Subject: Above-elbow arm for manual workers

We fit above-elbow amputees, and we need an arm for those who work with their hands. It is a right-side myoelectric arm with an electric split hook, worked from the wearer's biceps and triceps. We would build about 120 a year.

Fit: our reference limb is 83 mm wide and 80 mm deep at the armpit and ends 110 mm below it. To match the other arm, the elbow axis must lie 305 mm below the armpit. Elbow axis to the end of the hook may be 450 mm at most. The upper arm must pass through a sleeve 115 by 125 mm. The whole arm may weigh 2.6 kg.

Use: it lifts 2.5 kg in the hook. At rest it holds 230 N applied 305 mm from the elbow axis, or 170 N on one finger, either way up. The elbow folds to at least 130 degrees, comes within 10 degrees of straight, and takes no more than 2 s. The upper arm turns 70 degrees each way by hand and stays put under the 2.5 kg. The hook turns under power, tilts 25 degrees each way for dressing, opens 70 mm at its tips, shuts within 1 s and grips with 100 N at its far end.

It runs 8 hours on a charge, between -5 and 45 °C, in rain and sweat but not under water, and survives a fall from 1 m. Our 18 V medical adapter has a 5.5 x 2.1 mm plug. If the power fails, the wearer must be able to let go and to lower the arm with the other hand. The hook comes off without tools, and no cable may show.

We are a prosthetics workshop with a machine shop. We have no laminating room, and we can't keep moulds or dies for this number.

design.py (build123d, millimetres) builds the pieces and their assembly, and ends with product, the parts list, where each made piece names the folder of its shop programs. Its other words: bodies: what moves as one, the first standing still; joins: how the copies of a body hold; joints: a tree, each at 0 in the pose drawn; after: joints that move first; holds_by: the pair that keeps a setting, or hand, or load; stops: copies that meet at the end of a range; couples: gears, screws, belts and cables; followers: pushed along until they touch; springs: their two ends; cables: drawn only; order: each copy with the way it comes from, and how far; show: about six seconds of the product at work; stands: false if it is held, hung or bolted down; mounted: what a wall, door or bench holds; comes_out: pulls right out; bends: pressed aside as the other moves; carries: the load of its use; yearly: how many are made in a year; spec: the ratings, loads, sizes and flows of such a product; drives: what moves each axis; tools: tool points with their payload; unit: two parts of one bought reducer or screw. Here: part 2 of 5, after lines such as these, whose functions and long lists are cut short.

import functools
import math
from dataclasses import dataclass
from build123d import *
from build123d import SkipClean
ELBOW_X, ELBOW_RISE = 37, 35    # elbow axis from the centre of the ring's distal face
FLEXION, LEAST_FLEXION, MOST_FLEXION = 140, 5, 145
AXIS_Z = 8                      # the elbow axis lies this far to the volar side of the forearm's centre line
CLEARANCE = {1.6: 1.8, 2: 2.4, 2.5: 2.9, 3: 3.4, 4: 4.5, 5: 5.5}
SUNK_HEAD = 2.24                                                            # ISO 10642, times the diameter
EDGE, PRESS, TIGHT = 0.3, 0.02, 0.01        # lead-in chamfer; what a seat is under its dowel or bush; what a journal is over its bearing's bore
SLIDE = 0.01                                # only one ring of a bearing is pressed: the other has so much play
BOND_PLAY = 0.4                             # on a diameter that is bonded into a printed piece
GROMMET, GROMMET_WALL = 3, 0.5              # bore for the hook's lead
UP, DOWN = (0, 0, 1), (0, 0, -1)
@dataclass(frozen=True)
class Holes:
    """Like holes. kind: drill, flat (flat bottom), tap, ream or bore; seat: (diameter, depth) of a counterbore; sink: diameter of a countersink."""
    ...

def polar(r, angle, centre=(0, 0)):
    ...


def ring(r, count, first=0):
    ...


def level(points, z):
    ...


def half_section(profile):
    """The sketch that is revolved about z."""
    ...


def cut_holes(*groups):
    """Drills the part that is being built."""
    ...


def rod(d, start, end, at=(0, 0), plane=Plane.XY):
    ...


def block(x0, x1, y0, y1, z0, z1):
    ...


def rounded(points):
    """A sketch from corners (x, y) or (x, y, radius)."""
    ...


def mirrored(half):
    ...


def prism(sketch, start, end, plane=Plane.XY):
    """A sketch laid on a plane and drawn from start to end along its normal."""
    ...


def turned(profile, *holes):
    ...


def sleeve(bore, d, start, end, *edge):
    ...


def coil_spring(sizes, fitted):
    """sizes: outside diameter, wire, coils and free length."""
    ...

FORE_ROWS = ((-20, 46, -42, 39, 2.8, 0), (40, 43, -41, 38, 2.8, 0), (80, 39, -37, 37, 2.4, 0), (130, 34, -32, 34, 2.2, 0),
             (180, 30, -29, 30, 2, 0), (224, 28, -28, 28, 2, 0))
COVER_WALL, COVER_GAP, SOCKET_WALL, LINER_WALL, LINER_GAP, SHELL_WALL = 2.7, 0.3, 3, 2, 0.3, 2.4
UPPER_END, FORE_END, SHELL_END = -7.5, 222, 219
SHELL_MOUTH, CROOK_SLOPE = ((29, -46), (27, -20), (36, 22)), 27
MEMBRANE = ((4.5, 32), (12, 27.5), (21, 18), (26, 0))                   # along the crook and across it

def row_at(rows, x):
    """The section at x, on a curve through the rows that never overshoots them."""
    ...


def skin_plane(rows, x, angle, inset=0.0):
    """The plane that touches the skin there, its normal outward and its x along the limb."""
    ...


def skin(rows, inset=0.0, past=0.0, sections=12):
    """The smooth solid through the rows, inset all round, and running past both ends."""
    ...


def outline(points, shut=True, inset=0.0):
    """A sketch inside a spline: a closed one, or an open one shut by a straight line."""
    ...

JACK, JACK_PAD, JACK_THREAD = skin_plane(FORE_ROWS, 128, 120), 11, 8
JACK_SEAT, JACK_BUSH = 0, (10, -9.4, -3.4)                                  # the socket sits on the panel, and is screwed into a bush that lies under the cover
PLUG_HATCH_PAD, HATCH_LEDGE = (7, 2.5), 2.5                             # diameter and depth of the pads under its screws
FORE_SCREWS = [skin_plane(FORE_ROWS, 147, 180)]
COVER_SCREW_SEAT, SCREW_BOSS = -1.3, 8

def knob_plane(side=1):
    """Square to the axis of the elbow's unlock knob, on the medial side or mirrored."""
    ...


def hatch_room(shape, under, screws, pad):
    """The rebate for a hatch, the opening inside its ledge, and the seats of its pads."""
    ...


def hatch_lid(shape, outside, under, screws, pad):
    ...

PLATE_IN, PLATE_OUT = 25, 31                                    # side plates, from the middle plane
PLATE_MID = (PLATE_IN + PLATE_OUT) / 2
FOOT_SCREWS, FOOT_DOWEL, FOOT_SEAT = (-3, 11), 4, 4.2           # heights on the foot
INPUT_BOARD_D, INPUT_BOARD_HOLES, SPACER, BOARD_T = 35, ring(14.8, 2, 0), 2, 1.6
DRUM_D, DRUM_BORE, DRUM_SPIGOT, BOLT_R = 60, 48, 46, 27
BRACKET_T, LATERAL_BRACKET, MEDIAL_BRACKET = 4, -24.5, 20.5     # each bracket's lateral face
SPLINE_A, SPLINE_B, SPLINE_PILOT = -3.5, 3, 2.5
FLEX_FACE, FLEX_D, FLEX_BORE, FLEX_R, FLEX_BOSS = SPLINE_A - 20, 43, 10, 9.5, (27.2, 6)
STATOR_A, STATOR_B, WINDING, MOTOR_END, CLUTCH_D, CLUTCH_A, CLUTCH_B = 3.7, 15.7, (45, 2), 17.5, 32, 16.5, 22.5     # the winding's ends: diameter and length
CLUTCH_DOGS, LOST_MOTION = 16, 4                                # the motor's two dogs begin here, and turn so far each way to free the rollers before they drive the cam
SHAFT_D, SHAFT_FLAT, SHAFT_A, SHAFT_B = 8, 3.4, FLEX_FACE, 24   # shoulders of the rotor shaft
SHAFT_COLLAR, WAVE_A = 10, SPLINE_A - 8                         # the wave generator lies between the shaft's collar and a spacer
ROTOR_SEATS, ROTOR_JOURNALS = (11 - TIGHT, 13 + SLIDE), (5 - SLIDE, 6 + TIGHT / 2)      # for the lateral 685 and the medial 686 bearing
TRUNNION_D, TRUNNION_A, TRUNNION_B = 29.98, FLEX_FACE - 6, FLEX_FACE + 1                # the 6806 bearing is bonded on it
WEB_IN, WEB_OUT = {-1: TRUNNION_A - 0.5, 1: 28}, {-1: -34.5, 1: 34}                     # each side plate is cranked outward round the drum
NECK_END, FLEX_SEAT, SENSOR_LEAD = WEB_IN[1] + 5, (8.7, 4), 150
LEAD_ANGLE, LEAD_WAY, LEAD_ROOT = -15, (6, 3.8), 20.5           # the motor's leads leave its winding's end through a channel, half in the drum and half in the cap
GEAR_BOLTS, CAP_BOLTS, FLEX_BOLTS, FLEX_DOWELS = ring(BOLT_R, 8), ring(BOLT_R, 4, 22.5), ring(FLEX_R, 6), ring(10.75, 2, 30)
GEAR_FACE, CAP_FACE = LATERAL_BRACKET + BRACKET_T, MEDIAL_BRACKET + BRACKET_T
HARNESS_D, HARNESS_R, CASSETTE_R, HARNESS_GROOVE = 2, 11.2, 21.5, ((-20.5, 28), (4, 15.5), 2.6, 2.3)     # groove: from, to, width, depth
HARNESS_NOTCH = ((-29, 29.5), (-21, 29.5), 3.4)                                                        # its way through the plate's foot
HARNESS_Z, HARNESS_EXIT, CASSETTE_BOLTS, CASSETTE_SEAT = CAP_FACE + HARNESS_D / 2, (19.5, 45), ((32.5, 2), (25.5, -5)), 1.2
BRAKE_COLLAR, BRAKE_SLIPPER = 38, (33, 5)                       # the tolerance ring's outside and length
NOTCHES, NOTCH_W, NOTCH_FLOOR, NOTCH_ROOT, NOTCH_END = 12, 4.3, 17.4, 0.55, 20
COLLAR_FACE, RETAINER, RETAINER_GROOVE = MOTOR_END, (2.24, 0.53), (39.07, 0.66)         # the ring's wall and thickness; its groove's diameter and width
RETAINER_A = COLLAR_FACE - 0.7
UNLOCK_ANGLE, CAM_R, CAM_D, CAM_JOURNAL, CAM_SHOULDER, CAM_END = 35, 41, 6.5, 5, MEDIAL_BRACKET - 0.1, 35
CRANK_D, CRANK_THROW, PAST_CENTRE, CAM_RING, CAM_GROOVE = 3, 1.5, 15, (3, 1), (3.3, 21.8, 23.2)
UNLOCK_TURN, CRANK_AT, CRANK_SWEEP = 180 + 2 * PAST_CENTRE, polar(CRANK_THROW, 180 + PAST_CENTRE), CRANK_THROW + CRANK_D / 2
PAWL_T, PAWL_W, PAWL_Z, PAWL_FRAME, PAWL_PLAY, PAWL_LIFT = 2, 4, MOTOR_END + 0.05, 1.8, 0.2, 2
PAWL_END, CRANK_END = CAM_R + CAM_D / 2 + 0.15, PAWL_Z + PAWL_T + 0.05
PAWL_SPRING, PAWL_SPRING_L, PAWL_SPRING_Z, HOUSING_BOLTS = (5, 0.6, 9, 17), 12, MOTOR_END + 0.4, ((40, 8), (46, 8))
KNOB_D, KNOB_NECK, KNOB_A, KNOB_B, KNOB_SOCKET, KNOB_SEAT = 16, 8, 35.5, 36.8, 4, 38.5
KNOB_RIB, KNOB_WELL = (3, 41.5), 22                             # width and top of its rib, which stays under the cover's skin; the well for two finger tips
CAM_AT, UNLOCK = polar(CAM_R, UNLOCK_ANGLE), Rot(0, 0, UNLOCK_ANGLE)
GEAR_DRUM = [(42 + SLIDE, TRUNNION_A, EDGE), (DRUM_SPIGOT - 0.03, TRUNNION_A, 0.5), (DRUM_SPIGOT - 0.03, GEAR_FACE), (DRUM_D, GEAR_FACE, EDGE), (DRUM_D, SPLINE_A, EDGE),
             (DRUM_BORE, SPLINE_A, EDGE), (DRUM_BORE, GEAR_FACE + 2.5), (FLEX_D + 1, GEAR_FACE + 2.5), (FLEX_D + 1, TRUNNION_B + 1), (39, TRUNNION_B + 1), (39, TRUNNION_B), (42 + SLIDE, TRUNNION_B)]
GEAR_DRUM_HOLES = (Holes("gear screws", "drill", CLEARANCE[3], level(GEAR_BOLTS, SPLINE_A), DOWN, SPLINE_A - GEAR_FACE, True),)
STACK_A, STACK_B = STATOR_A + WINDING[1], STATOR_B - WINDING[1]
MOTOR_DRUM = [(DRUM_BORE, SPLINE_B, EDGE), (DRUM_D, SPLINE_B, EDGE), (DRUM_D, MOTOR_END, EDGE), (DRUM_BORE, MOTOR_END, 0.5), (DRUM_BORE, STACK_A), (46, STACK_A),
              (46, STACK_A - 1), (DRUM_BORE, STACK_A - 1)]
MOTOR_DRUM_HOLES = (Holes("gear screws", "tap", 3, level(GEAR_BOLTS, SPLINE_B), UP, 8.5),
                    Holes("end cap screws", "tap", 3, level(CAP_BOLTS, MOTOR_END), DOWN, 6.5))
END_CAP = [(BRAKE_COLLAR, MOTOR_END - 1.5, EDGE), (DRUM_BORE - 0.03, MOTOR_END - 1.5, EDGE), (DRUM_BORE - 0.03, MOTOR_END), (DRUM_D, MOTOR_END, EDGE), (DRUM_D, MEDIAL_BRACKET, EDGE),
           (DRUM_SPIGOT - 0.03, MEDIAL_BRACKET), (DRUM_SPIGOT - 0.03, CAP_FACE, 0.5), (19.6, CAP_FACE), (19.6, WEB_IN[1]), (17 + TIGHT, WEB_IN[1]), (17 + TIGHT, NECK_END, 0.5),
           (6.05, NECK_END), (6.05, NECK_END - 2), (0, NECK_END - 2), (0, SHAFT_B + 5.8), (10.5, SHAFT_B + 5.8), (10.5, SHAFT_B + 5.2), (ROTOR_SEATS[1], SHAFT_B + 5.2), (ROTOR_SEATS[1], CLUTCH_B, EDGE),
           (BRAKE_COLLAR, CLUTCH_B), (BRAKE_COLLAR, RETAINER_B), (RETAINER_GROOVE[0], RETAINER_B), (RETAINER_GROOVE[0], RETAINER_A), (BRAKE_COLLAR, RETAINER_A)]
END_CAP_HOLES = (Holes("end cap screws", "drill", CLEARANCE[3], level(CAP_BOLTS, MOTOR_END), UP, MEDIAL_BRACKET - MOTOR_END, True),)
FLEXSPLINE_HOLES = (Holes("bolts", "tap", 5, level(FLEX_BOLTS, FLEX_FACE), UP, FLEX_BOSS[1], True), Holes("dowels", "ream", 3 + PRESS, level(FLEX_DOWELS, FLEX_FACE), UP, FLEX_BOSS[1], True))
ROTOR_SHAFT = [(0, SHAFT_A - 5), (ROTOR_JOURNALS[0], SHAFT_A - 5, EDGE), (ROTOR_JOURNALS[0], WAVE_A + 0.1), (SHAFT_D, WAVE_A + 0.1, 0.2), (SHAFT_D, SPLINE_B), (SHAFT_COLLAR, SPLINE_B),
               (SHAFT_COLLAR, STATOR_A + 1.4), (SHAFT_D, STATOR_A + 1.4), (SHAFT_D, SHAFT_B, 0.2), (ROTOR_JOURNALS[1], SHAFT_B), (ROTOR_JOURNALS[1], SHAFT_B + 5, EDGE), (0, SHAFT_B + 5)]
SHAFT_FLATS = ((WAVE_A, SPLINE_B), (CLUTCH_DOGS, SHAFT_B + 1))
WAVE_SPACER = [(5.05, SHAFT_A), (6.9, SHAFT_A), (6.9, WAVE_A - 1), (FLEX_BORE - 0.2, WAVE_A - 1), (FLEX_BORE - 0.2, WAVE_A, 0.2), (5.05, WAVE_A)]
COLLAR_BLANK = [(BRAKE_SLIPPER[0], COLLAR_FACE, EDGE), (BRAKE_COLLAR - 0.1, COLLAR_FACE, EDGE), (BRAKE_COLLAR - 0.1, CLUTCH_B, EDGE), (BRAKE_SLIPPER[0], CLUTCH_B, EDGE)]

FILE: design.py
UNLOCK_CAM = [(0, PAWL_Z), (CAM_D, PAWL_Z), (CAM_D, CAM_SHOULDER), (CAM_JOURNAL - 0.05, CAM_SHOULDER), (CAM_JOURNAL - 0.05, CAM_GROOVE[1]), CAM_GROOVE[:2], CAM_GROOVE[::2],
              (CAM_JOURNAL - 0.05, CAM_GROOVE[2]), (CAM_JOURNAL - 0.05, CAM_END, EDGE), (0, CAM_END)]
CAM_HOLE, KNOB_FLAT = Holes("knob screw", "tap", 2.5, ((0, 0, CAM_END),), DOWN, 6), 1.9


def make_gear_drum():
    return turned(GEAR_DRUM, *GEAR_DRUM_HOLES)


def radial_room(angle, width, start):
    """A channel from a radius out past the drum, as a cutter leaves it."""
    with BuildSketch() as sketch:
        with Locations(Rot(0, 0, angle) * Pos((start + DRUM_D / 2 + width) / 2, 0)):
            SlotOverall(DRUM_D / 2 + width - start, width)
    return sketch.sketch


def make_motor_drum():
    with BuildPart() as drum:
        revolve(half_section(MOTOR_DRUM), Axis.Z)
        add(prism(radial_room(LEAD_ANGLE, LEAD_WAY[0], LEAD_ROOT), MOTOR_END - LEAD_WAY[1] / 2, MOTOR_END), mode=Mode.SUBTRACT)
        cut_holes(*MOTOR_DRUM_HOLES)
    return drum.part


def cap_channels():
    """For the motor's leads and for the pawl, each with its floor."""
    return ((radial_room(LEAD_ANGLE, LEAD_WAY[0], LEAD_ROOT), MOTOR_END + LEAD_WAY[1] / 2), (radial_room(UNLOCK_ANGLE, PAWL_W + 0.2, 14), PAWL_Z + PAWL_T + 0.1))


def make_end_cap():
    with BuildPart() as cap:
        revolve(half_section(END_CAP), Axis.Z)
        add([prism(room, STATOR_B, floor) for room, floor in cap_channels()], mode=Mode.SUBTRACT)
        cut_holes(*END_CAP_HOLES)
    return cap.part


def make_drum_grommet():
    with BuildPart() as part:
        with BuildSketch():
            Rectangle(LEAD_WAY[1], LEAD_WAY[0])
            SlotOverall(*(size - 2 * GROMMET_WALL for size in LEAD_WAY), rotation=90, mode=Mode.SUBTRACT)
        extrude(amount=(DRUM_D - DRUM_BORE) / 2)
    return part.part


def make_rotor_shaft():
    with BuildPart() as shaft:
        revolve(half_section(ROTOR_SHAFT), Axis.Z)
        add([block(SHAFT_FLAT, SHAFT_D, -5, 5, *ends) for ends in SHAFT_FLATS], mode=Mode.SUBTRACT)
    return shaft.part


def make_wave_spacer():
    return turned(WAVE_SPACER)


def keyed_hub(profile, bore=SHAFT_D + 0.03, flat=SHAFT_FLAT + 0.02):
    """A hub with a D bore."""
    with BuildPart() as hub:
        revolve(half_section(profile), Axis.Z)
        with BuildSketch():
            Circle(bore / 2)
            with Locations((flat + 2, 0)):
                Rectangle(4, 10, mode=Mode.SUBTRACT)
        extrude(amount=200, both=True, mode=Mode.SUBTRACT)
    return hub.part


def flatted(profile, flat, start, end):
    """A shaft with a flat on its +x side."""
    with BuildPart() as shaft:
        revolve(half_section(profile), Axis.Z)
        add(block(flat, flat + 3, -5, 5, start, end), mode=Mode.SUBTRACT)
    return shaft.part


def make_circular_spline():
    pilot, teeth = DRUM_BORE - 0.02, FLEX_D + 0.1
    return turned([(teeth, SPLINE_A - SPLINE_PILOT), (pilot, SPLINE_A - SPLINE_PILOT), (pilot, SPLINE_A), (DRUM_D, SPLINE_A), (DRUM_D, SPLINE_B), (pilot, SPLINE_B), (pilot, SPLINE_B + 1),
                   (WINDING[0] + 1, SPLINE_B + 1), (WINDING[0] + 1, SPLINE_B), (teeth, SPLINE_B)],
                  Holes("bolts", "drill", CLEARANCE[3], level(GEAR_BOLTS, SPLINE_A), UP, SPLINE_B - SPLINE_A, True))


def make_flexspline():
    """With its tapped clamp ring."""
    (boss, thick), floor, wall = FLEX_BOSS, FLEX_FACE + 2.5, 0.4
    return turned([(FLEX_BORE, FLEX_FACE), (boss - 0.02, FLEX_FACE, 0.2), (boss - 0.02, floor), (FLEX_D, floor), (FLEX_D, SPLINE_B), (FLEX_D - 2 * wall, SPLINE_B), (FLEX_D - 2 * wall, floor + wall),
                   (boss - 0.02, floor + wall), (boss - 0.02, FLEX_FACE + thick), (FLEX_BORE, FLEX_FACE + thick)], *FLEXSPLINE_HOLES)


def make_wave_generator():
    return keyed_hub([(0, WAVE_A), (13, WAVE_A), (13, SPLINE_A), (42.1, SPLINE_A), (42.1, SPLINE_B), (0, SPLINE_B)])


def make_elbow_stator():
    d, ends = DRUM_BORE - 0.04, WINDING[0]
    return turned([(30, STATOR_A), (ends, STATOR_A), (ends, STACK_A), (d, STACK_A), (d, STACK_B), (ends, STACK_B), (ends, STATOR_B), (30, STATOR_B), (30, STACK_B), (27.2, STACK_B), (27.2, STACK_A), (30, STACK_A)])


def make_elbow_rotor():
    return sleeve(14.03, 26.4, STATOR_A + 1.5, STATOR_B - 1)


def make_clutch_ring():
    return sleeve(22.1, CLUTCH_D, CLUTCH_A, CLUTCH_B, EDGE)


def make_overload_ring():
    """Without its waves."""
    (outside, length), middle = BRAKE_SLIPPER, (COLLAR_FACE + CLUTCH_B) / 2
    return sleeve(CLUTCH_D - 2 * PRESS, outside + 2 * PRESS, middle - length / 2, middle + length / 2)


def clutch_dogs(span):
    with BuildSketch() as sketch:
        with PolarLocations(0, 2, 90):
            Polygon(polar(8, -span / 2), polar(13, -span / 2), polar(13, span / 2), polar(8, span / 2), align=None)
        Circle(11, mode=Mode.INTERSECT)
    return sketch.sketch


def make_clutch_input():
    """Carries the motor's rotor and runs free on the shaft."""
    with BuildPart() as part:
        revolve(half_section([(SHAFT_D + 0.05, STATOR_A + 1.5), (14, STATOR_A + 1.5), (14, STATOR_B - 1), (22, STATOR_B - 1), (22, CLUTCH_DOGS - 0.05), (SHAFT_D + 0.05, CLUTCH_DOGS - 0.05)]), Axis.Z)
        extrude(Pos(0, 0, CLUTCH_DOGS - 0.05) * clutch_dogs(30), amount=5, dir=UP)
    return part.part


def make_clutch_hub():
    """The output cam, keyed to the shaft; without its rollers and their springs."""
    hub, slots = keyed_hub([(0, CLUTCH_DOGS), (22, CLUTCH_DOGS), (22, CLUTCH_B - 0.4), (0, CLUTCH_B - 0.4)]), clutch_dogs(30 + 2 * LOST_MOTION)
    with BuildPart() as part:
        add(hub)
        extrude(slots, amount=CLUTCH_B, dir=UP, mode=Mode.SUBTRACT)
    return part.part


def make_brake_collar():
    with BuildPart() as collar:
        revolve(half_section(COLLAR_BLANK), Axis.Z)
        with BuildSketch(Plane.XY.offset(COLLAR_FACE)):
            with PolarLocations(NOTCH_FLOOR + NOTCH_W / 2, NOTCHES):
                RectangleRounded(NOTCH_W, NOTCH_W, NOTCH_ROOT)
        extrude(amount=NOTCH_END - COLLAR_FACE, mode=Mode.SUBTRACT)
    return collar.part


def make_brake_retaining_ring():
    with BuildPart() as retainer:
        with BuildSketch(Plane.XY.offset(RETAINER_A)):
            Circle(RETAINER_GROOVE[0] / 2)
            Circle(RETAINER_GROOVE[0] / 2 - RETAINER[0], mode=Mode.SUBTRACT)
            Rectangle(BRAKE_COLLAR, 2, align=(Align.MAX, Align.CENTER), mode=Mode.SUBTRACT)
        extrude(amount=RETAINER[1])
    return retainer.part


def pawl_window():
    """Its near and far end, and its half width."""
    return CAM_R - CRANK_SWEEP - PAWL_LIFT, CAM_R + CRANK_SWEEP - PAWL_LIFT, CRANK_SWEEP + PAWL_PLAY


def pawl_outline():
    (near, far, half), stop = pawl_window(), CRANK_AT[1] - CRANK_D / 2
    with BuildSketch() as sketch:
        add(rounded(mirrored([(NOTCH_FLOOR, -PAWL_W / 2, 0.4), (near - PAWL_FRAME, -PAWL_W / 2), (near - PAWL_FRAME, -half - PAWL_FRAME, 1), (PAWL_END, -half - PAWL_FRAME, 1)])))
        with Locations(((near + far) / 2, (half + stop) / 2)):
            RectangleRounded(far - near, half - stop, 0.3, mode=Mode.SUBTRACT)
    return sketch.sketch


def make_brake_pawl():
    with BuildPart() as pawl:
        extrude(pawl_outline(), amount=PAWL_T, dir=UP)
    return pawl.part


def make_pawl_spring():
    return coil_spring(PAWL_SPRING, PAWL_SPRING_L)


def make_pawl_housing():
    """Under the medial bracket: a floor for pawl and cam, and a tube for the spring."""
    near, _, half = pawl_window()
    side, end, bore = half + PAWL_FRAME + 0.3, PAWL_END + PAWL_LIFT + 0.4, PAWL_SPRING[0] + 0.4
    (x0, y), (x1, _) = HOUSING_BOLTS
    with BuildPart() as housing:
        add([block(near, x1 + 2.7, -half - 0.4, y, PAWL_Z - 1.3, MEDIAL_BRACKET), prism(rounded([(x0 - 2.7, 3), (x1 + 2.7, 3), (x1 + 2.7, y + 2.7, 2.5), (x0 - 2.7, y + 2.7, 2.5)]), MEDIAL_BRACKET - 6.2, MEDIAL_BRACKET)])
        add(rod(bore + 2.4, PAWL_END, PAWL_END + PAWL_SPRING_L + 1.8, (0, PAWL_SPRING_Z), Plane.YZ))
        add(block(PAWL_END, 70, -10, 10, MEDIAL_BRACKET, CAP_FACE), mode=Mode.SUBTRACT)
        add(block(near - 1, end, -side - 1, side, PAWL_Z - 0.05, MEDIAL_BRACKET), mode=Mode.SUBTRACT)
        add(rod(bore, PAWL_END - 0.5, PAWL_END + PAWL_SPRING_L, (0, PAWL_SPRING_Z), Plane.YZ), mode=Mode.SUBTRACT)
        add(block(end, PAWL_END + PAWL_SPRING_L, -1.9, 1.9, PAWL_SPRING_Z, CAP_FACE), mode=Mode.SUBTRACT)
        add([rod(1.75, 11, MEDIAL_BRACKET, p) for p in HOUSING_BOLTS], mode=Mode.SUBTRACT)
    return housing.part


def make_unlock_cam():
    with BuildPart() as cam:
        revolve(half_section(UNLOCK_CAM), Axis.Z)
        with BuildSketch(Plane.XY.offset(PAWL_Z)):
            Circle(CAM_D)
            with Locations(CRANK_AT):
                Circle(CRANK_D / 2, mode=Mode.SUBTRACT)
        extrude(amount=CRANK_END - PAWL_Z, mode=Mode.SUBTRACT)
        add(block(KNOB_FLAT, CAM_D, -4, 4, CAM_END - KNOB_SOCKET - 0.5, CAM_END), mode=Mode.SUBTRACT)
        cut_holes(CAM_HOLE)
    return cam.part


def make_unlock_knob():
    with BuildPart() as knob:
        revolve(half_section([(0, CAM_END - KNOB_SOCKET), (KNOB_NECK, CAM_END - KNOB_SOCKET, 0.5), (KNOB_NECK, KNOB_A), (KNOB_D, KNOB_A), (KNOB_D, KNOB_B), (0, KNOB_B)]), Axis.Z)
        with BuildSketch(Plane.XY.offset(KNOB_B)):                                  # the rib lies along the forearm while the elbow is locked
            SlotOverall(KNOB_D - 0.5, KNOB_RIB[0], rotation=-UNLOCK_ANGLE)
            Circle(3.5)
        extrude(amount=KNOB_RIB[1] - KNOB_B)
        add([rod(CLEARANCE[2.5], 0, KNOB_SEAT), rod(5, KNOB_SEAT, KNOB_RIB[1])], mode=Mode.SUBTRACT)
        with BuildSketch(Plane.XY.offset(CAM_END)):
            Circle(CAM_JOURNAL / 2 + 0.1)
            with Locations((KNOB_FLAT + 2.1, 0)):
                Rectangle(4, 10, mode=Mode.SUBTRACT)
        extrude(amount=-KNOB_SOCKET, mode=Mode.SUBTRACT)
    return knob.part


def make_harness_cassette():
    radius, angle = HARNESS_EXIT
    with BuildPart() as cassette:
        with BuildSketch(Plane.XY.offset(CAP_FACE)):
            Circle(CASSETTE_R + 1.6)
            add(rounded([(15, -4), (26, -10.5, 3), (38, 1.5, 3), (30, 9, 3), (12, 18)]))
            Circle(CASSETTE_R, mode=Mode.SUBTRACT)
        extrude(amount=WEB_IN[1] - CAP_FACE - 0.3)
        add(Rot(0, 0, angle) * block(radius - HARNESS_D / 2, radius + HARNESS_D / 2, -40, 0, CAP_FACE, CAP_FACE + 0.95 * HARNESS_D), mode=Mode.SUBTRACT)
        for p in CASSETTE_BOLTS:
            add([rod(CLEARANCE[2], CAP_FACE, WEB_IN[1], p), rod(4.2, CAP_FACE + CASSETTE_SEAT, WEB_IN[1], p)], mode=Mode.SUBTRACT)
    return cassette.part


def make_angle_sensor():
    """Its collar centres it in the side plate's bore."""
    face = WEB_OUT[1]
    collar = sleeve(SENSOR_BORE - 2.5, SENSOR_BORE - 0.1, face - 0.6, face)
    with BuildPart() as sensor:
        add([rod(26, face, face + 1.4), block(-2.5, 2.5, -2, 2, face - 0.5, face), collar])
    return sensor.part


# ======== Side plates and forearm brackets ========
HUB_R, SHELL_SCREW_R, SHELL_SCREW_ANGLES = 21, 18.2, (-50, -125)
# End stops: two lugs of the lateral bracket land flat on a block that is milled in one with the side plate (150 MPa at 72 N m).
# Just before that, two leaning lugs of the medial bracket meet a rubber buffer, which they squeeze by a quarter of its wall and no more.
# With the elbow folded, a lug's tip stands at the cover's edge
STOP_ANGLE, STOP_BLOCK, LUG_R, LUG_SPAN, LUG_RAMP = 115, (32, 38, 11), 36.5, 15, 50        # the block: from and to radius, width
BUFFER_R, BUFFER_D, BUFFER_PIN, BUFFER_SQUEEZE, BUFFER_LEAN = 35.8, 8, 4, 0.5, 25
BUFFER = polar(BUFFER_R, STOP_ANGLE)
DRUM_ROOM, FOOT_END = 47.4, (-22.5, 20)                         # round the gear drum's spigot; where the medial foot ends inside
WEB = ((-27, -30), (30, -30), (30, 5), (-15, 36, 8), (-27, 36, 4))
PLATE_ARM = ((-ELBOW_X, 20), (-23.5, 20, 5), (-20.5, 0), (0, -5), (20, 0), (14, 15), (-10.5, 38, 5), (-22, 42.5, 8), (-ELBOW_X, 42.5))
SHELL_SCREWS = tuple(polar(SHELL_SCREW_R, angle) for angle in SHELL_SCREW_ANGLES)
BRACKET_R, HEAD_ROOM, SENSOR_BORE = 31.5, 28.6, 23
BRACKET_ARM = ((20, -6), (106, -6, 5), (106, 14, 5), (20, 23))
BRACKET_EAR = ((41, 20.8, 3), (38, 33, 4), (32, 38.5, 3), (23, 31, 3), (19, 21))        # on the medial one, for the unlock cam
BRACKET_SLOT, BRACKET_BOSS = ((57, 10), (88, 8), 7), (10, 1.2)  # the bosses keep the screws' tips away from the cells
SHELL_BOLTS, CRADLE_BOLTS = ((44, 15), (100, 8)), ((60, -2), (94, -2))


def side_plate_holes(side):
    mid, inner, out, way = side * PLATE_MID, WEB_IN[side], WEB_OUT[side], (0, 0, -side)
    foot = (Holes("foot screws", "tap", 4, tuple((-ELBOW_X, ELBOW_RISE - z, mid) for z in FOOT_SCREWS), (1, 0, 0), 10.3),
            Holes("foot dowel", "ream", 3 + PRESS, ((-ELBOW_X, ELBOW_RISE - FOOT_DOWEL, mid),), (1, 0, 0), 4.5))
    shell = Holes("shell screws", "tap", 3, level(SHELL_SCREWS, out), way, abs(out - inner), True)
    if side < 0:
        return (*foot, shell, Holes("flexspline pilot", "bore", FLEX_BOSS[0] + 2 * SLIDE, ((0, 0, TRUNNION_B),), DOWN, TRUNNION_B - FLEX_FACE),
                Holes("bearing seat", "bore", ROTOR_SEATS[0], ((0, 0, FLEX_FACE),), DOWN, 5),
                Holes("bearing relief", "flat", 9, ((0, 0, FLEX_FACE),), DOWN, 5.8),
                Holes("flexspline dowels", "ream", 3 - PRESS, level(FLEX_DOWELS, FLEX_FACE), DOWN, 4.5),
                Holes("flexspline screws", "drill", CLEARANCE[5], level(FLEX_BOLTS, out), UP, FLEX_FACE - out, True, seat=FLEX_SEAT))
    return (*foot, shell, Holes("bearing seat", "bore", 26 + SLIDE, ((0, 0, inner),), UP, 5.2),
            Holes("buffer pin", "ream", BUFFER_PIN - PRESS, ((*BUFFER, inner),), UP, out - inner, True))


def side_plate_outline(grow=0.0):
    with BuildSketch() as sketch:
        add(rounded(PLATE_ARM))
        Circle(HUB_R)
        fillet(sketch.vertices().filter_by(lambda v: abs(math.hypot(v.X, v.Y) - HUB_R) < 0.01 and v.Y > 1), 5)
        if grow:
            offset(amount=grow)
    return sketch.sketch


def stop_block():
    inner, outer, width = STOP_BLOCK
    with BuildSketch() as sketch:
        with PolarLocations((inner + outer) / 2, 1, STOP_ANGLE):
            RectangleRounded(outer - inner, width, 0.5)
    return sketch.sketch


def make_lateral_side_plate():
    """Foot, web, trunnion and stop block in one."""
    inner = WEB_IN[-1]
    with BuildPart() as plate:
        add([prism(rounded(WEB), WEB_OUT[-1], -PLATE_OUT), block(-ELBOW_X, 30, -30, 50, -PLATE_OUT, -PLATE_IN)])
        add(prism(side_plate_outline(), WEB_OUT[-1], -PLATE_IN), mode=Mode.INTERSECT)
        add([rod(DRUM_ROOM, inner, 0), block(0, 30, 0, 50, inner, 0)], mode=Mode.SUBTRACT)
        revolve(half_section([(0, inner), (32.5, inner), (32.5, TRUNNION_A), (TRUNNION_D, TRUNNION_A), (TRUNNION_D, TRUNNION_B, EDGE), (0, TRUNNION_B)]), Axis.Z)
        add(prism(stop_block(), -PLATE_IN, GEAR_FACE))
        cut_holes(*side_plate_holes(-1))
    return plate.part


def groove(start, end, width):
    with BuildSketch() as sketch:
        SlotCenterPoint((Vector(start) + Vector(end)) / 2, end, width)
    return sketch.sketch


def make_medial_side_plate():
    inner, out = WEB_IN[1], WEB_OUT[1]
    with BuildPart() as plate:
        add([prism(rounded(WEB), PLATE_OUT, out), block(-ELBOW_X, 30, -30, 50, inner, PLATE_OUT), block(-ELBOW_X, *FOOT_END, 50, PLATE_IN, inner)])
        add(prism(side_plate_outline(), PLATE_IN, out), mode=Mode.INTERSECT)
        add(prism(groove(*HARNESS_NOTCH), PLATE_IN, inner), mode=Mode.SUBTRACT)
        add([rod(SENSOR_BORE, inner, out), prism(groove(*HARNESS_GROOVE[:3]), inner, inner + HARNESS_GROOVE[3])], mode=Mode.SUBTRACT)
        cut_holes(*side_plate_holes(1))
    return plate.part


def bracket_holes(side):
    face, way = (LATERAL_BRACKET, UP) if side < 0 else (CAP_FACE, DOWN)
    medial = (Holes("unlock cam", "ream", CAM_JOURNAL, level([CAM_AT], face), way, BRACKET_T, True),
              Holes("housing screws", "drill", 2.4, tuple(tuple(Vector(*p, face).rotate(Axis.Z, UNLOCK_ANGLE)) for p in HOUSING_BOLTS), way, BRACKET_T, True),
              Holes("cassette screws", "tap", 2, level(CASSETTE_BOLTS, face), way, BRACKET_T, True))
    return (Holes("drum pilot", "bore", DRUM_SPIGOT, ((0, 0, face),), way, BRACKET_T, True),
            Holes("drum screws", "drill", CLEARANCE[3], level(GEAR_BOLTS if side < 0 else CAP_BOLTS, face), way, BRACKET_T, True, sink=3 * SUNK_HEAD),
            Holes("cradle screws", "drill", 3.2, level(CRADLE_BOLTS, face), way, BRACKET_T, True),
            Holes("shell screws", "tap", 4, level(SHELL_BOLTS, face + side * BRACKET_BOSS[1]), way, BRACKET_T + BRACKET_BOSS[1], True), *medial * (side > 0))


def stop_lugs(side):
    """A bracket's two lugs, each drawn where it meets block or buffer. The one that comes into the open has a ramp."""
    away, lean = (STOP_BLOCK[2] / 2, 0) if side < 0 else (BUFFER_D / 2 - BUFFER_SQUEEZE - BUFFER_R * math.sin(math.radians(BUFFER_LEAN)), BUFFER_LEAN)
    root, tip = BRACKET_R - 2.5, LUG_R
    face = [lean + math.degrees(math.asin(away / r)) for r in (root, tip)]
    return [Rot(0, 0, STOP_ANGLE + end) * rounded([polar(root, way * face[0]), (*polar(tip, way * face[1]), 0.5), (*polar(tip, way * (face[1] + LUG_SPAN)), 2), polar(root, way * (face[1] + foot))][::way])
            for end, way, foot in ((MOST_FLEXION, 1, LUG_SPAN), (LEAST_FLEXION, -1, LUG_RAMP))]


def bracket(side):
    with BuildPart() as part:
        with BuildSketch(Plane.XY.offset(LATERAL_BRACKET if side < 0 else MEDIAL_BRACKET)) as sketch:
            Circle(BRACKET_R)
            add(rounded(BRACKET_ARM if side < 0 else BRACKET_ARM[:3] + BRACKET_EAR))
            fillet(sketch.vertices().filter_by(lambda v: abs(math.hypot(v.X, v.Y) - BRACKET_R) < 0.01 and abs(v.Y) > 1), 5)
            add(stop_lugs(side))
            fillet(sketch.vertices().filter_by(lambda v: abs(math.hypot(v.X, v.Y) - BRACKET_R) < 0.01 and v.X < 17), 1.05)
            (x0, y0), (x1, y1), width = BRACKET_SLOT
            SlotCenterPoint(((x0 + x1) / 2, (y0 + y1) / 2), (x1, y1), width, mode=Mode.SUBTRACT)
        extrude(amount=BRACKET_T)
        with BuildSketch(Plane.XY.offset(LATERAL_BRACKET if side < 0 else CAP_FACE)):
            with Locations(*SHELL_BOLTS):
                Circle(BRACKET_BOSS[0] / 2)
        extrude(amount=side * BRACKET_BOSS[1])
        cut_holes(*bracket_holes(side))
    return part.part


def make_lateral_bracket():
    return bracket(-1)


def make_medial_bracket():
    return bracket(1)


# ======== Elbow shells ========
# Rows of (x, half width, lowest z, highest z, fullness above, height of the crease, lean below the crease)
ELBOW_ROWS = ((0, 34.6, -34.6, 34.6, 2, 0, 0), (10, 36.8, -33, 44, 2.7, 0, 0.14), (20, 38, -32, 66, 4.4, 5, 0.25), (30, 38, -30, 76, 6, 11, 0.3),
              (44, 38, -25, 76, 6, 20, 0.3), (66, 38, -13, 76, 6, 34, 0.3))
CHEEK_R, CHEEK_SEAT, ELBOW_WALL, ELBOW_START = 25.5, 37, 2, 0.3
ELBOW_POINT = ((42, -40), (47, -19), (56, -1))          # the outline from below, up to the cheek
BUTTON, BEZEL = Plane((7, -32.6, 23), x_dir=(0.86, -0.42, -0.3), z_dir=(-0.29, -0.87, 0.39)), (10, 14, 3.5)
BUTTON_CAP, SEAM = (7, 9.5, 2.5), ((7, -1.5), (60, 31.2), 0.8, 0.5)     # the seam along the crease: from, to, width, depth
SHELL_FLANGE = (50, 1.5, 15.5)                          # inside the rim, behind the lugs' slot: bore, thickness, lowest z
SENSOR_WAY = ((10, PLATE_IN), (30.5, PLATE_IN), (30.5, WEB_OUT[1] - 1), (26.5, WEB_OUT[1] + 1.6), (10, WEB_OUT[1] + 1.6))     # section of the channel for the encoder's lead
SHELL_TIE = (24, -17)                                   # screw between the halves


def elbow_section(x, inset):
    _, half, low, high, n, mid, lean = row_at(ELBOW_ROWS, x)
    half, up, down = half - inset, high - mid - inset, mid - low - inset
    turns = [math.radians(15 * k) for k in range(13)]
    reach = [(abs(math.cos(t)) ** n + abs(math.sin(t)) ** n) ** (-1 / n) for t in turns]
    above = [(x, half * r * math.cos(t), mid + up * r * math.sin(t)) for t, r in zip(turns, reach)]
    below = [(x, -(half - lean * down * math.sin(t) * abs(math.cos(t))) * math.cos(t), mid - down * math.sin(t)) for t in turns]
    return Face(Wire([Edge.make_spline(points, parameters=list(range(13))) for points in (above, below)]))


def elbow_skin(inset):
    first = ELBOW_START - inset
    with BuildPart() as solid:
        loft([elbow_section(first + (64 - first) * k / 10, inset) for k in range(11)])
    return solid.part


@functools.cache
def elbow_body(inset):
    axis = ELBOW_X, ELBOW_RISE
    with BuildPart() as body:
        add(elbow_skin(inset))
        with BuildSketch(Plane.XZ):
            with BuildLine():
                cheek = CenterArc(axis, CHEEK_R, -8, 153)
                Spline(*ELBOW_POINT, cheek @ 0, tangents=((0.3, 1), cheek % 0))
                Polyline(cheek @ 1, (9, 38), (-8, 38), (-8, -40), ELBOW_POINT[0])
            make_face()
            if inset:
                offset(amount=-inset, kind=Kind.INTERSECTION)
        extrude(amount=40 if not inset else WEB_OUT[1], both=True, mode=Mode.INTERSECT)
    return body.part


def elbow_shell(side):
    across = Plane((ELBOW_X, 0, ELBOW_RISE), x_dir=(1, 0, 0), z_dir=(0, 1, 0))
    tie = Plane((SHELL_TIE[0], 0, SHELL_TIE[1]), x_dir=(1, 0, 0), z_dir=(0, 1, 0))
    sunk = Holes("screws", "drill", CLEARANCE[3], tuple(tuple(across.from_local_coords((*p, side * CHEEK_SEAT))) for p in SHELL_SCREWS), (0, -side, 0), 4, True, sink=3 * SUNK_HEAD)
    plate, bezel = side_plate_outline(0.3), RectangleRounded(*(size + 0.6 for size in BEZEL))
    web, seam = plate & Pos(-0.3, 0.3) * rounded(WEB), prism(groove(*SEAM[:3]), *sorted((0, -side * 40)), Plane.XZ).cut(elbow_skin(SEAM[3]))
    bore, flange, lowest = SHELL_FLANGE
    with BuildPart() as shell:
        add(elbow_body(0))
        if side < 0:
            add(prism(bezel, -3, 0, BUTTON))
        with BuildPart(mode=Mode.SUBTRACT):
            add(elbow_body(ELBOW_WALL))
            add([rod(8, -40, 40, plane=tie), block(-3, ELBOW_START + flange, -40, 40, lowest, 40).cut(rod(bore, -4, 4, plane=Plane.YZ))], mode=Mode.SUBTRACT)
        add(block(-5, 70, *sorted((0, -side * 40)), -40, 75), mode=Mode.SUBTRACT)
        add([rod(2 * BRACKET_R + 1.4, -PLATE_IN, WEB_IN[1] + 0.2, plane=across), rod(DRUM_ROOM - 0.6, WEB_IN[-1], 0, plane=across)], mode=Mode.SUBTRACT)
        add(prism(plate, -PLATE_OUT - 0.2, PLATE_OUT + 0.2, across), mode=Mode.SUBTRACT)
        add(prism(web, WEB_OUT[-1], WEB_OUT[1], across), mode=Mode.SUBTRACT)
        add(rod(HEAD_ROOM, WEB_OUT[-1] - 1.5, WEB_OUT[1] + 2, plane=across), mode=Mode.SUBTRACT)
        add(rod(2 * LUG_R + 1, *sorted((side * (MEDIAL_BRACKET - 0.5), side * PLATE_IN)), plane=across), mode=Mode.SUBTRACT)
        if side < 0:
            add([rod(8 + BOND_PLAY, -6, 0, plane=BUTTON), prism(bezel, 0, 4, BUTTON), rod(2.3, -9, 1, plane=tie)], mode=Mode.SUBTRACT)
        else:
            add(prism(rounded(SENSOR_WAY), -1.5, 1.5, Plane.XZ).moved(across.location * Rot(0, 0, SENSOR_LEAD)), mode=Mode.SUBTRACT)
            add([rod(3.2, -1, 3, plane=tie), rod(6.2, 3, 40, plane=tie)], mode=Mode.SUBTRACT)
        add([rod(3 * SUNK_HEAD, *sorted((side * CHEEK_SEAT, side * 40)), p, across) for p in SHELL_SCREWS], mode=Mode.SUBTRACT)
        add(seam, mode=Mode.SUBTRACT)
        cut_holes(sunk)
    return shell.part


def make_lateral_elbow_shell():
    return elbow_shell(-1)


def make_medial_elbow_shell():
    return elbow_shell(1)


def make_power_button():
    with BuildPart() as button:
        with BuildSketch():
            RectangleRounded(*BEZEL)
        extrude(amount=1.8)
        fillet(button.faces().sort_by(Axis.Z)[-1].edges(), 0.8)
        with BuildSketch():
            RectangleRounded(*BUTTON_CAP)
        extrude(amount=3)
        fillet(button.faces().sort_by(Axis.Z)[-1].edges(), 0.5)
        with BuildSketch(Plane.XY.offset(3)):
            RectangleRounded(BUTTON_CAP[0] - 2, BUTTON_CAP[1] - 2, BUTTON_CAP[2] - 1)
        extrude(amount=-0.5, mode=Mode.SUBTRACT)
        add(rod(8, -4, 0))
    return button.part


# ======== Forearm (x from the elbow axis, z volar) ========
CELL_R, PACK_A, PACK_B, PACK_TOP = 9.3, 36, 104, 6.7            # three 18650 cells with their protection board
PACK_Y = (GEAR_FACE + MEDIAL_BRACKET) / 2
CRADLE_A, CRADLE_WALL = 33.9, 1.8
CONTROLLER, CONTROLLER_X, CONTROLLER_Z = (96, 34), 86, 13.5
CONTROLLER_HOLES = ((-34, -13.5), (-34, 13.5), (34, -13.5), (34, 13.5))
# Sockets: x, y and the way they face. Those at the board's edge are given by their mouths; the upright ones, which are plugged from above through the hatch, by their middles and heights
CONTROLLER_PLUGS = {"elbow motor": (-14, 17, 90), "elbow halls": (1.5, 17, 90), "wrist motor": (48, -6.5, 0), "hook": (48, 9, 0),
                    "harness": (14, 12.4, 90), "charger": (25.5, 11.9, 270), "battery": (22, -11.9, 90), "service": (35.6, 7.2, 270)}
UPRIGHT_PLUGS = {"harness": 4.3, "charger": 8.5, "battery": 8.5}
SHELL_SEAT, SHELL_RIBS = 5.9, (146, 160)                        # screw seats from the brackets' bosses; ring ribs
SHELL_SKIN = COVER_WALL + COVER_GAP
# Water: a wall on the cradle stands between the shell's mouth and the varnished board, the hatch lies on a gasket, and what gets in runs through gaps in the ribs to three drains at the wrist
SPLASH_TOP, SPLASH_SLOT = 26, (14.5, 14, 20.5)                  # the slot for the motor's leads: from y, from and to z
DRAIN_X, DRAIN_D, DRAIN_ANGLES = 173.3, 3, (0, 115, 245)
HATCH_X, HATCH, HATCH_PAD = 121, (60, 38, 10), (5.2, 3.6)       # length, width, corner; its pads set the gasket's squeeze
HATCH_TAPE, HATCH_GAP, HATCH_FRAME = (2, 1.5), 1, 1.6           # the gasket's width and thickness, and the room for it; the frame under the ledge
HATCH_SCREWS = [skin_plane(FORE_ROWS, HATCH_X + side * (HATCH[0] / 2 - 5.5), 0, SHELL_SKIN) for side in (-1, 1)]
CROOK = Plane((SHELL_MOUTH[-1][0], 0, SHELL_MOUTH[-1][1])).rotated((0, -CROOK_SLOPE, 0))


def pack_outline(grow=0.0):
    """Across the forearm (y, z): two cells side by side and one below them."""
    top = PACK_TOP - CELL_R
    with BuildSketch() as sketch:
        Polygon((PACK_Y + CELL_R, top), (PACK_Y - CELL_R, top), (PACK_Y, top - CELL_R * math.sqrt(3)), align=None)
        offset(amount=CELL_R + grow)
    return sketch.sketch


def make_battery():
    with BuildPart() as pack:
        add(prism(pack_outline(), PACK_A, PACK_B, Plane.YZ))
    return pack.part


def make_battery_cradle():
    floor, sides = PACK_TOP + CRADLE_WALL, (GEAR_FACE, MEDIAL_BRACKET)
    posts = [(CONTROLLER_X + x, y) for x, y in CONTROLLER_HOLES]
    with BuildPart() as cradle:
        add(block(CRADLE_A, PACK_B + 2, *sides, PACK_TOP, floor))
        for start in (CRADLE_A, PACK_B + 0.2):                                  # end walls
            add([prism(pack_outline(), start, start + CRADLE_WALL, Plane.YZ), block(start, start + CRADLE_WALL, *sides, PACK_TOP - CELL_R, floor)])
        add(block(CRADLE_A, CRADLE_A + CRADLE_WALL, *sides, PACK_TOP, SPLASH_TOP))
        add(block(CRADLE_A, PACK_A, SPLASH_SLOT[0], sides[1], *SPLASH_SLOT[1:]), mode=Mode.SUBTRACT)
        for y0, y1 in ((sides[0], -16.5), (16.5, sides[1])):                    # rails
            add(block(CRADLE_A, PACK_B + 2, y0, y1, PACK_TOP, CONTROLLER_Z - 1))
        for x, y in posts:
            add([rod(6, PACK_TOP, CONTROLLER_Z, (x, y)), block(min(x, PACK_B), max(x, PACK_A), y - 3, y + 3, PACK_TOP, floor + 2)] if x > PACK_B else rod(6, PACK_TOP, CONTROLLER_Z, (x, y)))
        for x, y in CRADLE_BOLTS:
            add(block(x - 3, x + 3, *sides, PACK_TOP, CONTROLLER_Z - 0.6))
            add(rod(2.3, -MEDIAL_BRACKET - 1, 1 - GEAR_FACE, (x, AXIS_Z - y), Plane.XZ), mode=Mode.SUBTRACT)
        add([rod(1.75, PACK_TOP + 0.8, CONTROLLER_Z, p) for p in posts], mode=Mode.SUBTRACT)
        add(rod(7, PACK_B, PACK_B + 3, (PACK_Y, -4), Plane.YZ), mode=Mode.SUBTRACT)     # way for the pack's lead
        add(block(CRADLE_A, PACK_A, PAWL_Z - 2.5, sides[1], -20, -7), mode=Mode.SUBTRACT)       # room for the pawl
    return cradle.part


def make_controller_board():
    with BuildPart() as board:
        with BuildSketch():
            RectangleRounded(*CONTROLLER, 2)
            with Locations(*CONTROLLER_HOLES):
                Circle(1.2, mode=Mode.SUBTRACT)
        extrude(amount=BOARD_T)
    return board.part

def make_forearm_shell():
    outer, ledge = SHELL_SKIN, SHELL_SKIN + SHELL_WALL + HATCH_GAP
    faces = ((LATERAL_BRACKET - BRACKET_BOSS[1], -1), (CAP_FACE + BRACKET_BOSS[1], 1))
    hatch_bosses = [rod(10, -SCREW_BOSS, 1, plane=at) for at in HATCH_SCREWS]
    hatch = hatch_room(hatch_prism, skin(FORE_ROWS, ledge, 1), HATCH_SCREWS, HATCH_PAD)
    hatch_frame = hatch_prism(-HATCH_FRAME).cut(skin(FORE_ROWS, ledge + HATCH_FRAME, 1))
    gutters = [Rot(angle, 0, 0) * block(0, DRAIN_X, -DRAIN_D / 2, DRAIN_D / 2, 0, 50) for angle in DRAIN_ANGLES]
    with BuildPart() as shell:
        add(skin(FORE_ROWS, outer))
        with BuildPart(mode=Mode.SUBTRACT):
            add(skin(FORE_ROWS, outer + SHELL_WALL, 1))
            for face, side in faces:                                            # pads that bear on the brackets, and ribs that clear them
                (x0, y0), (x1, y1) = SHELL_BOLTS
                add([block(x - 6, x + 6, *sorted((face, side * 50)), AXIS_Z - y - 6, AXIS_Z - y + 6) for x, y in SHELL_BOLTS], mode=Mode.SUBTRACT)
                add(block(x0, x1 + 25, *sorted((face + side * 0.5, side * 50)), -4, -2), mode=Mode.SUBTRACT)
            for x in SHELL_RIBS:
                add(rod(90, x, x + 2, plane=Plane.YZ).cut(rod(44, x - 1, x + 3, plane=Plane.YZ), *gutters), mode=Mode.SUBTRACT)
            add(hatch_frame, mode=Mode.SUBTRACT)
            add([rod(90, COLLAR_A, WRIST_RELIEF[1], plane=Plane.YZ), rod(90, WRIST_RELIEF[2] - 4, 230, plane=Plane.YZ), rod(14.5, JACK_BUSH[1] - 1, 0, plane=JACK)], mode=Mode.SUBTRACT)
            add([*hatch_bosses, *(rod(6.5, -SCREW_BOSS, 0, plane=at) for at in FORE_SCREWS)], mode=Mode.SUBTRACT)
        add([rod(COLLAR_D + BOND_PLAY, COLLAR_A - 1, 230, plane=Plane.YZ), block(SHELL_END, 240, -60, 60, -60, 60)], mode=Mode.SUBTRACT)
        mouth = [*SHELL_MOUTH, polar(50, CROOK_SLOPE, SHELL_MOUTH[-1]), (-40, 46), (-40, -46)]
        add(prism(rounded(mouth), -60, 60, Plane.XZ), mode=Mode.SUBTRACT)
        add([rod(KNOB_NECK + 1, 28, 50, plane=knob_plane()), block(-20, 0, -KNOB_NECK / 2, KNOB_NECK / 2, 28, 50).moved(knob_plane().location)], mode=Mode.SUBTRACT)
        add(rod(KNOB_D + 0.6, KNOB_A - 0.4, 50, plane=knob_plane()), mode=Mode.SUBTRACT)
        for face, side in faces:
            for x, y in SHELL_BOLTS:
                at = Plane((x, face, AXIS_Z - y), z_dir=(0, side, 0))
                add([rod(CLEARANCE[4], -1, 20, plane=at), rod(8.2, SHELL_SEAT, 25, plane=at)], mode=Mode.SUBTRACT)
        add([rod(JACK_BUSH[0] + BOND_PLAY, JACK_BUSH[1], 0, plane=JACK), rod(JACK_THREAD + 0.4, -14, 0, plane=JACK)], mode=Mode.SUBTRACT)
        for tool in hatch:
            add(tool, mode=Mode.SUBTRACT)
        add([rod(1.75, -9, 0, plane=at) for at in FORE_SCREWS + HATCH_SCREWS], mode=Mode.SUBTRACT)
        add([rod(DRAIN_D, -SHELL_WALL - 1, 1, plane=skin_plane(FORE_ROWS, DRAIN_X, angle, outer)) for angle in DRAIN_ANGLES], mode=Mode.SUBTRACT)
    return shell.part


def hatch_prism(inset=0.0):
    length, width, corner = HATCH
    with BuildSketch() as sketch:
        with Locations((HATCH_X, 0)):
            RectangleRounded(length - 2 * inset, width - 2 * inset, corner - inset)
    return prism(sketch.sketch, 15, 45)


def make_service_hatch():
    """Lies in the cover's volar window, over the controller's plugs and the socket through which the arm is tuned to its wearer."""
    return hatch_lid(hatch_prism, skin(FORE_ROWS, SHELL_SKIN), skin(FORE_ROWS, SHELL_SKIN + SHELL_WALL, 1), HATCH_SCREWS, HATCH_PAD)


def make_hatch_gasket():
    (width, thick), under = HATCH_TAPE, SHELL_SKIN + SHELL_WALL
    with BuildPart() as gasket:
        add(hatch_prism(HATCH_LEDGE - 0.1 - width))
        add(hatch_prism(HATCH_LEDGE - 0.1), mode=Mode.SUBTRACT)
        add(skin(FORE_ROWS, under, 1), mode=Mode.INTERSECT)
        add(skin(FORE_ROWS, under + thick, 1), mode=Mode.SUBTRACT)
    return gasket.part


def make_crook_membrane():
    with BuildPart() as membrane:
        extrude(outline(MEMBRANE + tuple((x, -y) for x, y in MEMBRANE[-2::-1]), False), amount=1, dir=UP)
    return membrane.part


def make_socket_bush():
    outside, inner_end, outer_end = JACK_BUSH
    return turned([(JACK_THREAD, inner_end), (outside, inner_end, 0.3), (outside, outer_end, 0.3), (JACK_THREAD, outer_end)])


def make_charging_socket():
    return turned([(0, -13), (6.5, -13), (6.5, -8), (8, -8), (8, 0), (10, 0), (10, 2), (5.7, 2), (5.7, -7), (2, -7), (2, 0), (0, 0)])


COLLAR_D, COLLAR_A, COLLAR_B, WRIST_FACE_D = 45, 175, 221.5, 50         # 50 mm wrist
WRIST_RIM = SHELL_END + 1.5                                             # the ring's rim lies between the shell's end and the cover's lugs
WRIST_BEARINGS = (190, 214)
SLIP_D, SLIP_A, SLIP_B, STUB_D, SLIP_ROTOR = 33, 177.5, 187, 15, 23
MOUNT_T, MOUNT_BOLTS, REDUCER_BOLTS, SLIP_LEAD = 3, ring(19.3, 3, 60), ring(9.5, 3), (-14.1, 0)
REDUCER_D, REDUCER_L, WRIST_MOTOR_D, WRIST_MOTOR_L, WRIST_RATIO = 25, 22, 20, 20, 59
TONGUE, TONGUE_DEPTH, MOTOR_NOSE = 3.2, 4, (12, 0.5, 3)                 # the motor screws into the reducer: diameter, pitch, length
SLIPPER, STUB_A, SLIPPER_B = (10, 11.5, 8), 178, 186.5                  # a tolerance ring between drive dog and hub slips at 2.2 N m, the reducer's limit: bore, outside, length
CLIP_GROOVE = (19, 1.3)                                                 # DIN 471, 20 mm shaft
BASE_D, BASE_A, BASE_B, LUG_PLATE_T = 36, 228, 235.5, 5.5
PLATE_BOLTS = tuple((x, y) for x in (-8, 8) for y in (-12.3, 12.3))
WRIST_RELIEF, HUB_RELIEF = (36, 184, 212), (19.6, 198, 213)             # diameter, then where it lies
HUB_LEAD, HUB_LEAD_WAY = (-8.3, 0, SLIP_B), (math.sin(math.radians(35)), 0, math.cos(math.radians(35)))
MOUNT_A = COLLAR_A - MOUNT_T
FRONT_SEAT = WRIST_BEARINGS[1] + 7
# Quick disconnect: the flexion wrist's plug goes into the hub, over a coaxial plug with four ways. A dowel drives it, and a sprung cross pin lies in a notch of its stem;
# pressing the pin's end brings its waist to the stem, and the hook pulls off.
FLANGE_D, FLANGE_A, FLANGE_B, STEM_D, STEM_A = 41, 222, 227.5, 16, 206
COAX_BASE, COAX_PIN, COAX_SOCKET, WIRE_ROOM = (12, 200, 205), (4.4, 219), (9, 221), (9, 190)
LATCH_X, LATCH_Z, LATCH_D, LATCH_WAIST, LATCH_STROKE = -9.05, (FLANGE_A + FLANGE_B) / 2, 4, 1.8, 5.2
LATCH_END, LATCH_LAND, LATCH_SEAT, LATCH_SPRING = -23.6, (-1.6, 3.8), 16.3, (3.8, 0.45, 11, 15.5)      # along y
KEEPER_D, KEEPER_OFF, DRIVE_DOWEL = 3, 2.6, (14, 0)                     # a dowel beside the waist ends the pin's travel both ways
LATCH_LEAD = 0.4                                                        # the chamfer that leads the land back into the notch
KEEPER_REACH = [math.sqrt((KEEPER_D / 2) ** 2 - (KEEPER_OFF - (LATCH_D - 0.05) / 2 + edge) ** 2) for edge in (LATCH_LEAD, 0)]
KEEPER = (LATCH_X - KEEPER_OFF, LATCH_LAND[0] - KEEPER_REACH[0])
WAIST_A = KEEPER[1] - KEEPER_REACH[1] - LATCH_STROKE
NOTCH_AT, NOTCH_PLAY = (LATCH_X + 0.15, LATCH_Z), 0.2                   # the notch's floor clears the land by 0.17
LATCH_FLAT = (-6, -17)                                                  # corner of the flat on which the pin's hole starts

WRIST_RING = [(SLIP_D, COLLAR_A, EDGE), (COLLAR_D, COLLAR_A, 0.5), (COLLAR_D, WRIST_RELIEF[1]), WRIST_RELIEF[:2], WRIST_RELIEF[::2], (COLLAR_D, WRIST_RELIEF[2]),
              (COLLAR_D, SHELL_END), (WRIST_FACE_D, SHELL_END), (WRIST_FACE_D, WRIST_RIM, EDGE), (COLLAR_D, WRIST_RIM), (COLLAR_D, COLLAR_B, EDGE),
              (32 + SLIDE, COLLAR_B, EDGE), (32 + SLIDE, WRIST_BEARINGS[1]), (30, WRIST_BEARINGS[1]),
              (30, WRIST_BEARINGS[0] + 7), (32 + 3 * SLIDE, WRIST_BEARINGS[0] + 7), (32 + 3 * SLIDE, WRIST_BEARINGS[0] - 0.5), (SLIP_D, WRIST_BEARINGS[0] - 1)]
WRIST_RING_HOLES = (Holes("mount screws", "tap", 2.5, level(MOUNT_BOLTS, COLLAR_A), UP, 6),)
MOTOR_MOUNT = [(12, MOUNT_A, EDGE), (43.6, MOUNT_A, EDGE), (43.6, COLLAR_A, EDGE), (SLIP_D - 0.03, COLLAR_A), (SLIP_D - 0.03, SLIP_A, EDGE), (12, SLIP_A, EDGE)]
MOTOR_MOUNT_HOLES = (Holes("reducer screws", "drill", CLEARANCE[2], level(REDUCER_BOLTS, SLIP_A), DOWN, SLIP_A - MOUNT_A, True, seat=(4.2, 2.5)),
                     Holes("slip ring lead", "drill", GROMMET + 2 * GROMMET_WALL, level([SLIP_LEAD], SLIP_A), DOWN, SLIP_A - MOUNT_A, True),
                     Holes("mount screws", "drill", CLEARANCE[2.5], level(MOUNT_BOLTS, COLLAR_A), DOWN, MOUNT_T, True))
REDUCER_HOLES = Holes("screws", "tap", 2, level(REDUCER_BOLTS, MOUNT_A), DOWN, 4)
DRIVE_DOG = [(0, COLLAR_A), (SLIPPER[0], COLLAR_A, EDGE), (SLIPPER[0], SLIPPER_B, 0.5), (0, SLIPPER_B)]
WRIST_HUB = [(0, SLIPPER_B), (SLIPPER[1], SLIPPER_B), (SLIPPER[1], STUB_A, EDGE), (STUB_D - 0.03, STUB_A, EDGE), (STUB_D - 0.03, SLIP_B), (20, SLIP_B, 0.5), (20, WRIST_BEARINGS[0] - CLIP_GROOVE[1]),
             (CLIP_GROOVE[0], WRIST_BEARINGS[0] - CLIP_GROOVE[1]), (CLIP_GROOVE[0], WRIST_BEARINGS[0]), (20 + TIGHT, WRIST_BEARINGS[0]), (20 + TIGHT, HUB_RELIEF[1]), HUB_RELIEF[:2], HUB_RELIEF[::2],
             (20 + TIGHT, HUB_RELIEF[2]), (20 + TIGHT, FRONT_SEAT), (23, FRONT_SEAT), (23, FLANGE_A), (FLANGE_D, FLANGE_A, EDGE), (FLANGE_D, FLANGE_B, 0.5), (20, FLANGE_B), (20, BASE_A),
             (STEM_D, BASE_A, 0.5), (STEM_D, COAX_BASE[2]), COAX_BASE[::2], COAX_BASE[:2], (WIRE_ROOM[0], COAX_BASE[1]), WIRE_ROOM, (0, WIRE_ROOM[1])]
WRIST_HUB_HOLES = (Holes("dowels", "ream", KEEPER_D - PRESS, level((KEEPER, DRIVE_DOWEL), FLANGE_B), DOWN, FLANGE_B - FRONT_SEAT, True, sink=0),
                   Holes("latch pin", "flat", LATCH_D, ((LATCH_X, -FLANGE_D / 2, LATCH_Z),), (0, 1, 0), FLANGE_D / 2 + LATCH_SEAT),
                   Holes("hook lead", "drill", GROMMET + 0.4, (tuple(Vector(HUB_LEAD) - 3 * Vector(HUB_LEAD_WAY)),), HUB_LEAD_WAY, 11.5, True))
WRIST_PLUG = [(COAX_SOCKET[0], STEM_A, EDGE), (STEM_D - 0.04, STEM_A, 1), (STEM_D - 0.04, BASE_A), (BASE_D, BASE_A, EDGE), (BASE_D, BASE_B, 0.4), (GROMMET + 2, BASE_B), (GROMMET + 2, COAX_SOCKET[1]), COAX_SOCKET]
LATCH_PIN = [(0, LATCH_END), (LATCH_D - 0.05, LATCH_END, 0.5), (LATCH_D - 0.05, WAIST_A), (LATCH_WAIST, WAIST_A), (LATCH_WAIST, LATCH_LAND[0]), (LATCH_D - 0.05, LATCH_LAND[0], LATCH_LEAD),
             (LATCH_D - 0.05, LATCH_LAND[1], 0.2), (0, LATCH_LAND[1])]

# ======== Flexion wrist ========
# Each tooth of the two lock sectors stands on a neck of 3.6 x 4.8 and bears 1180 N at the rated 26 N m, either way up: 680 MPa at its root, in steel that yields at 1400
SECTOR_IN, SECTOR_OUT, SECTOR_R, SECTOR_HEEL = 1.7, 6.5, 15, 10         # the two lock sectors, from the middle plane
SECTOR_STOP, SECTOR_FLOORS, SECTOR_PLAY = -7.2, (232.5, 230.4, 229.2), 0.3      # the plug's pocket: its volar wall, and the steps in which it follows the sectors' rim
LUG_IN, LUG_OUT, LUG_RADIUS, BUSH_D, BUSH_SINK, BUSH_FLANGE = 6.7, 11, 5, 6, 2.2, (8.6, 1.1)
SLIDER_T, SLIDER_HALF, SLIDER_NECK, TOOTH, SLIDER_STROKE = 2.5, 9.5, 5, 10.4, 4.4
SLIDER_ENDS, SLIDER_WINDOW, TAB_X, TAB_END, TAB_BEND = (-14.5, 17), -12, -22.5, 227.8, 1.5 * SLIDER_T
SLIDER_Z = BASE_B
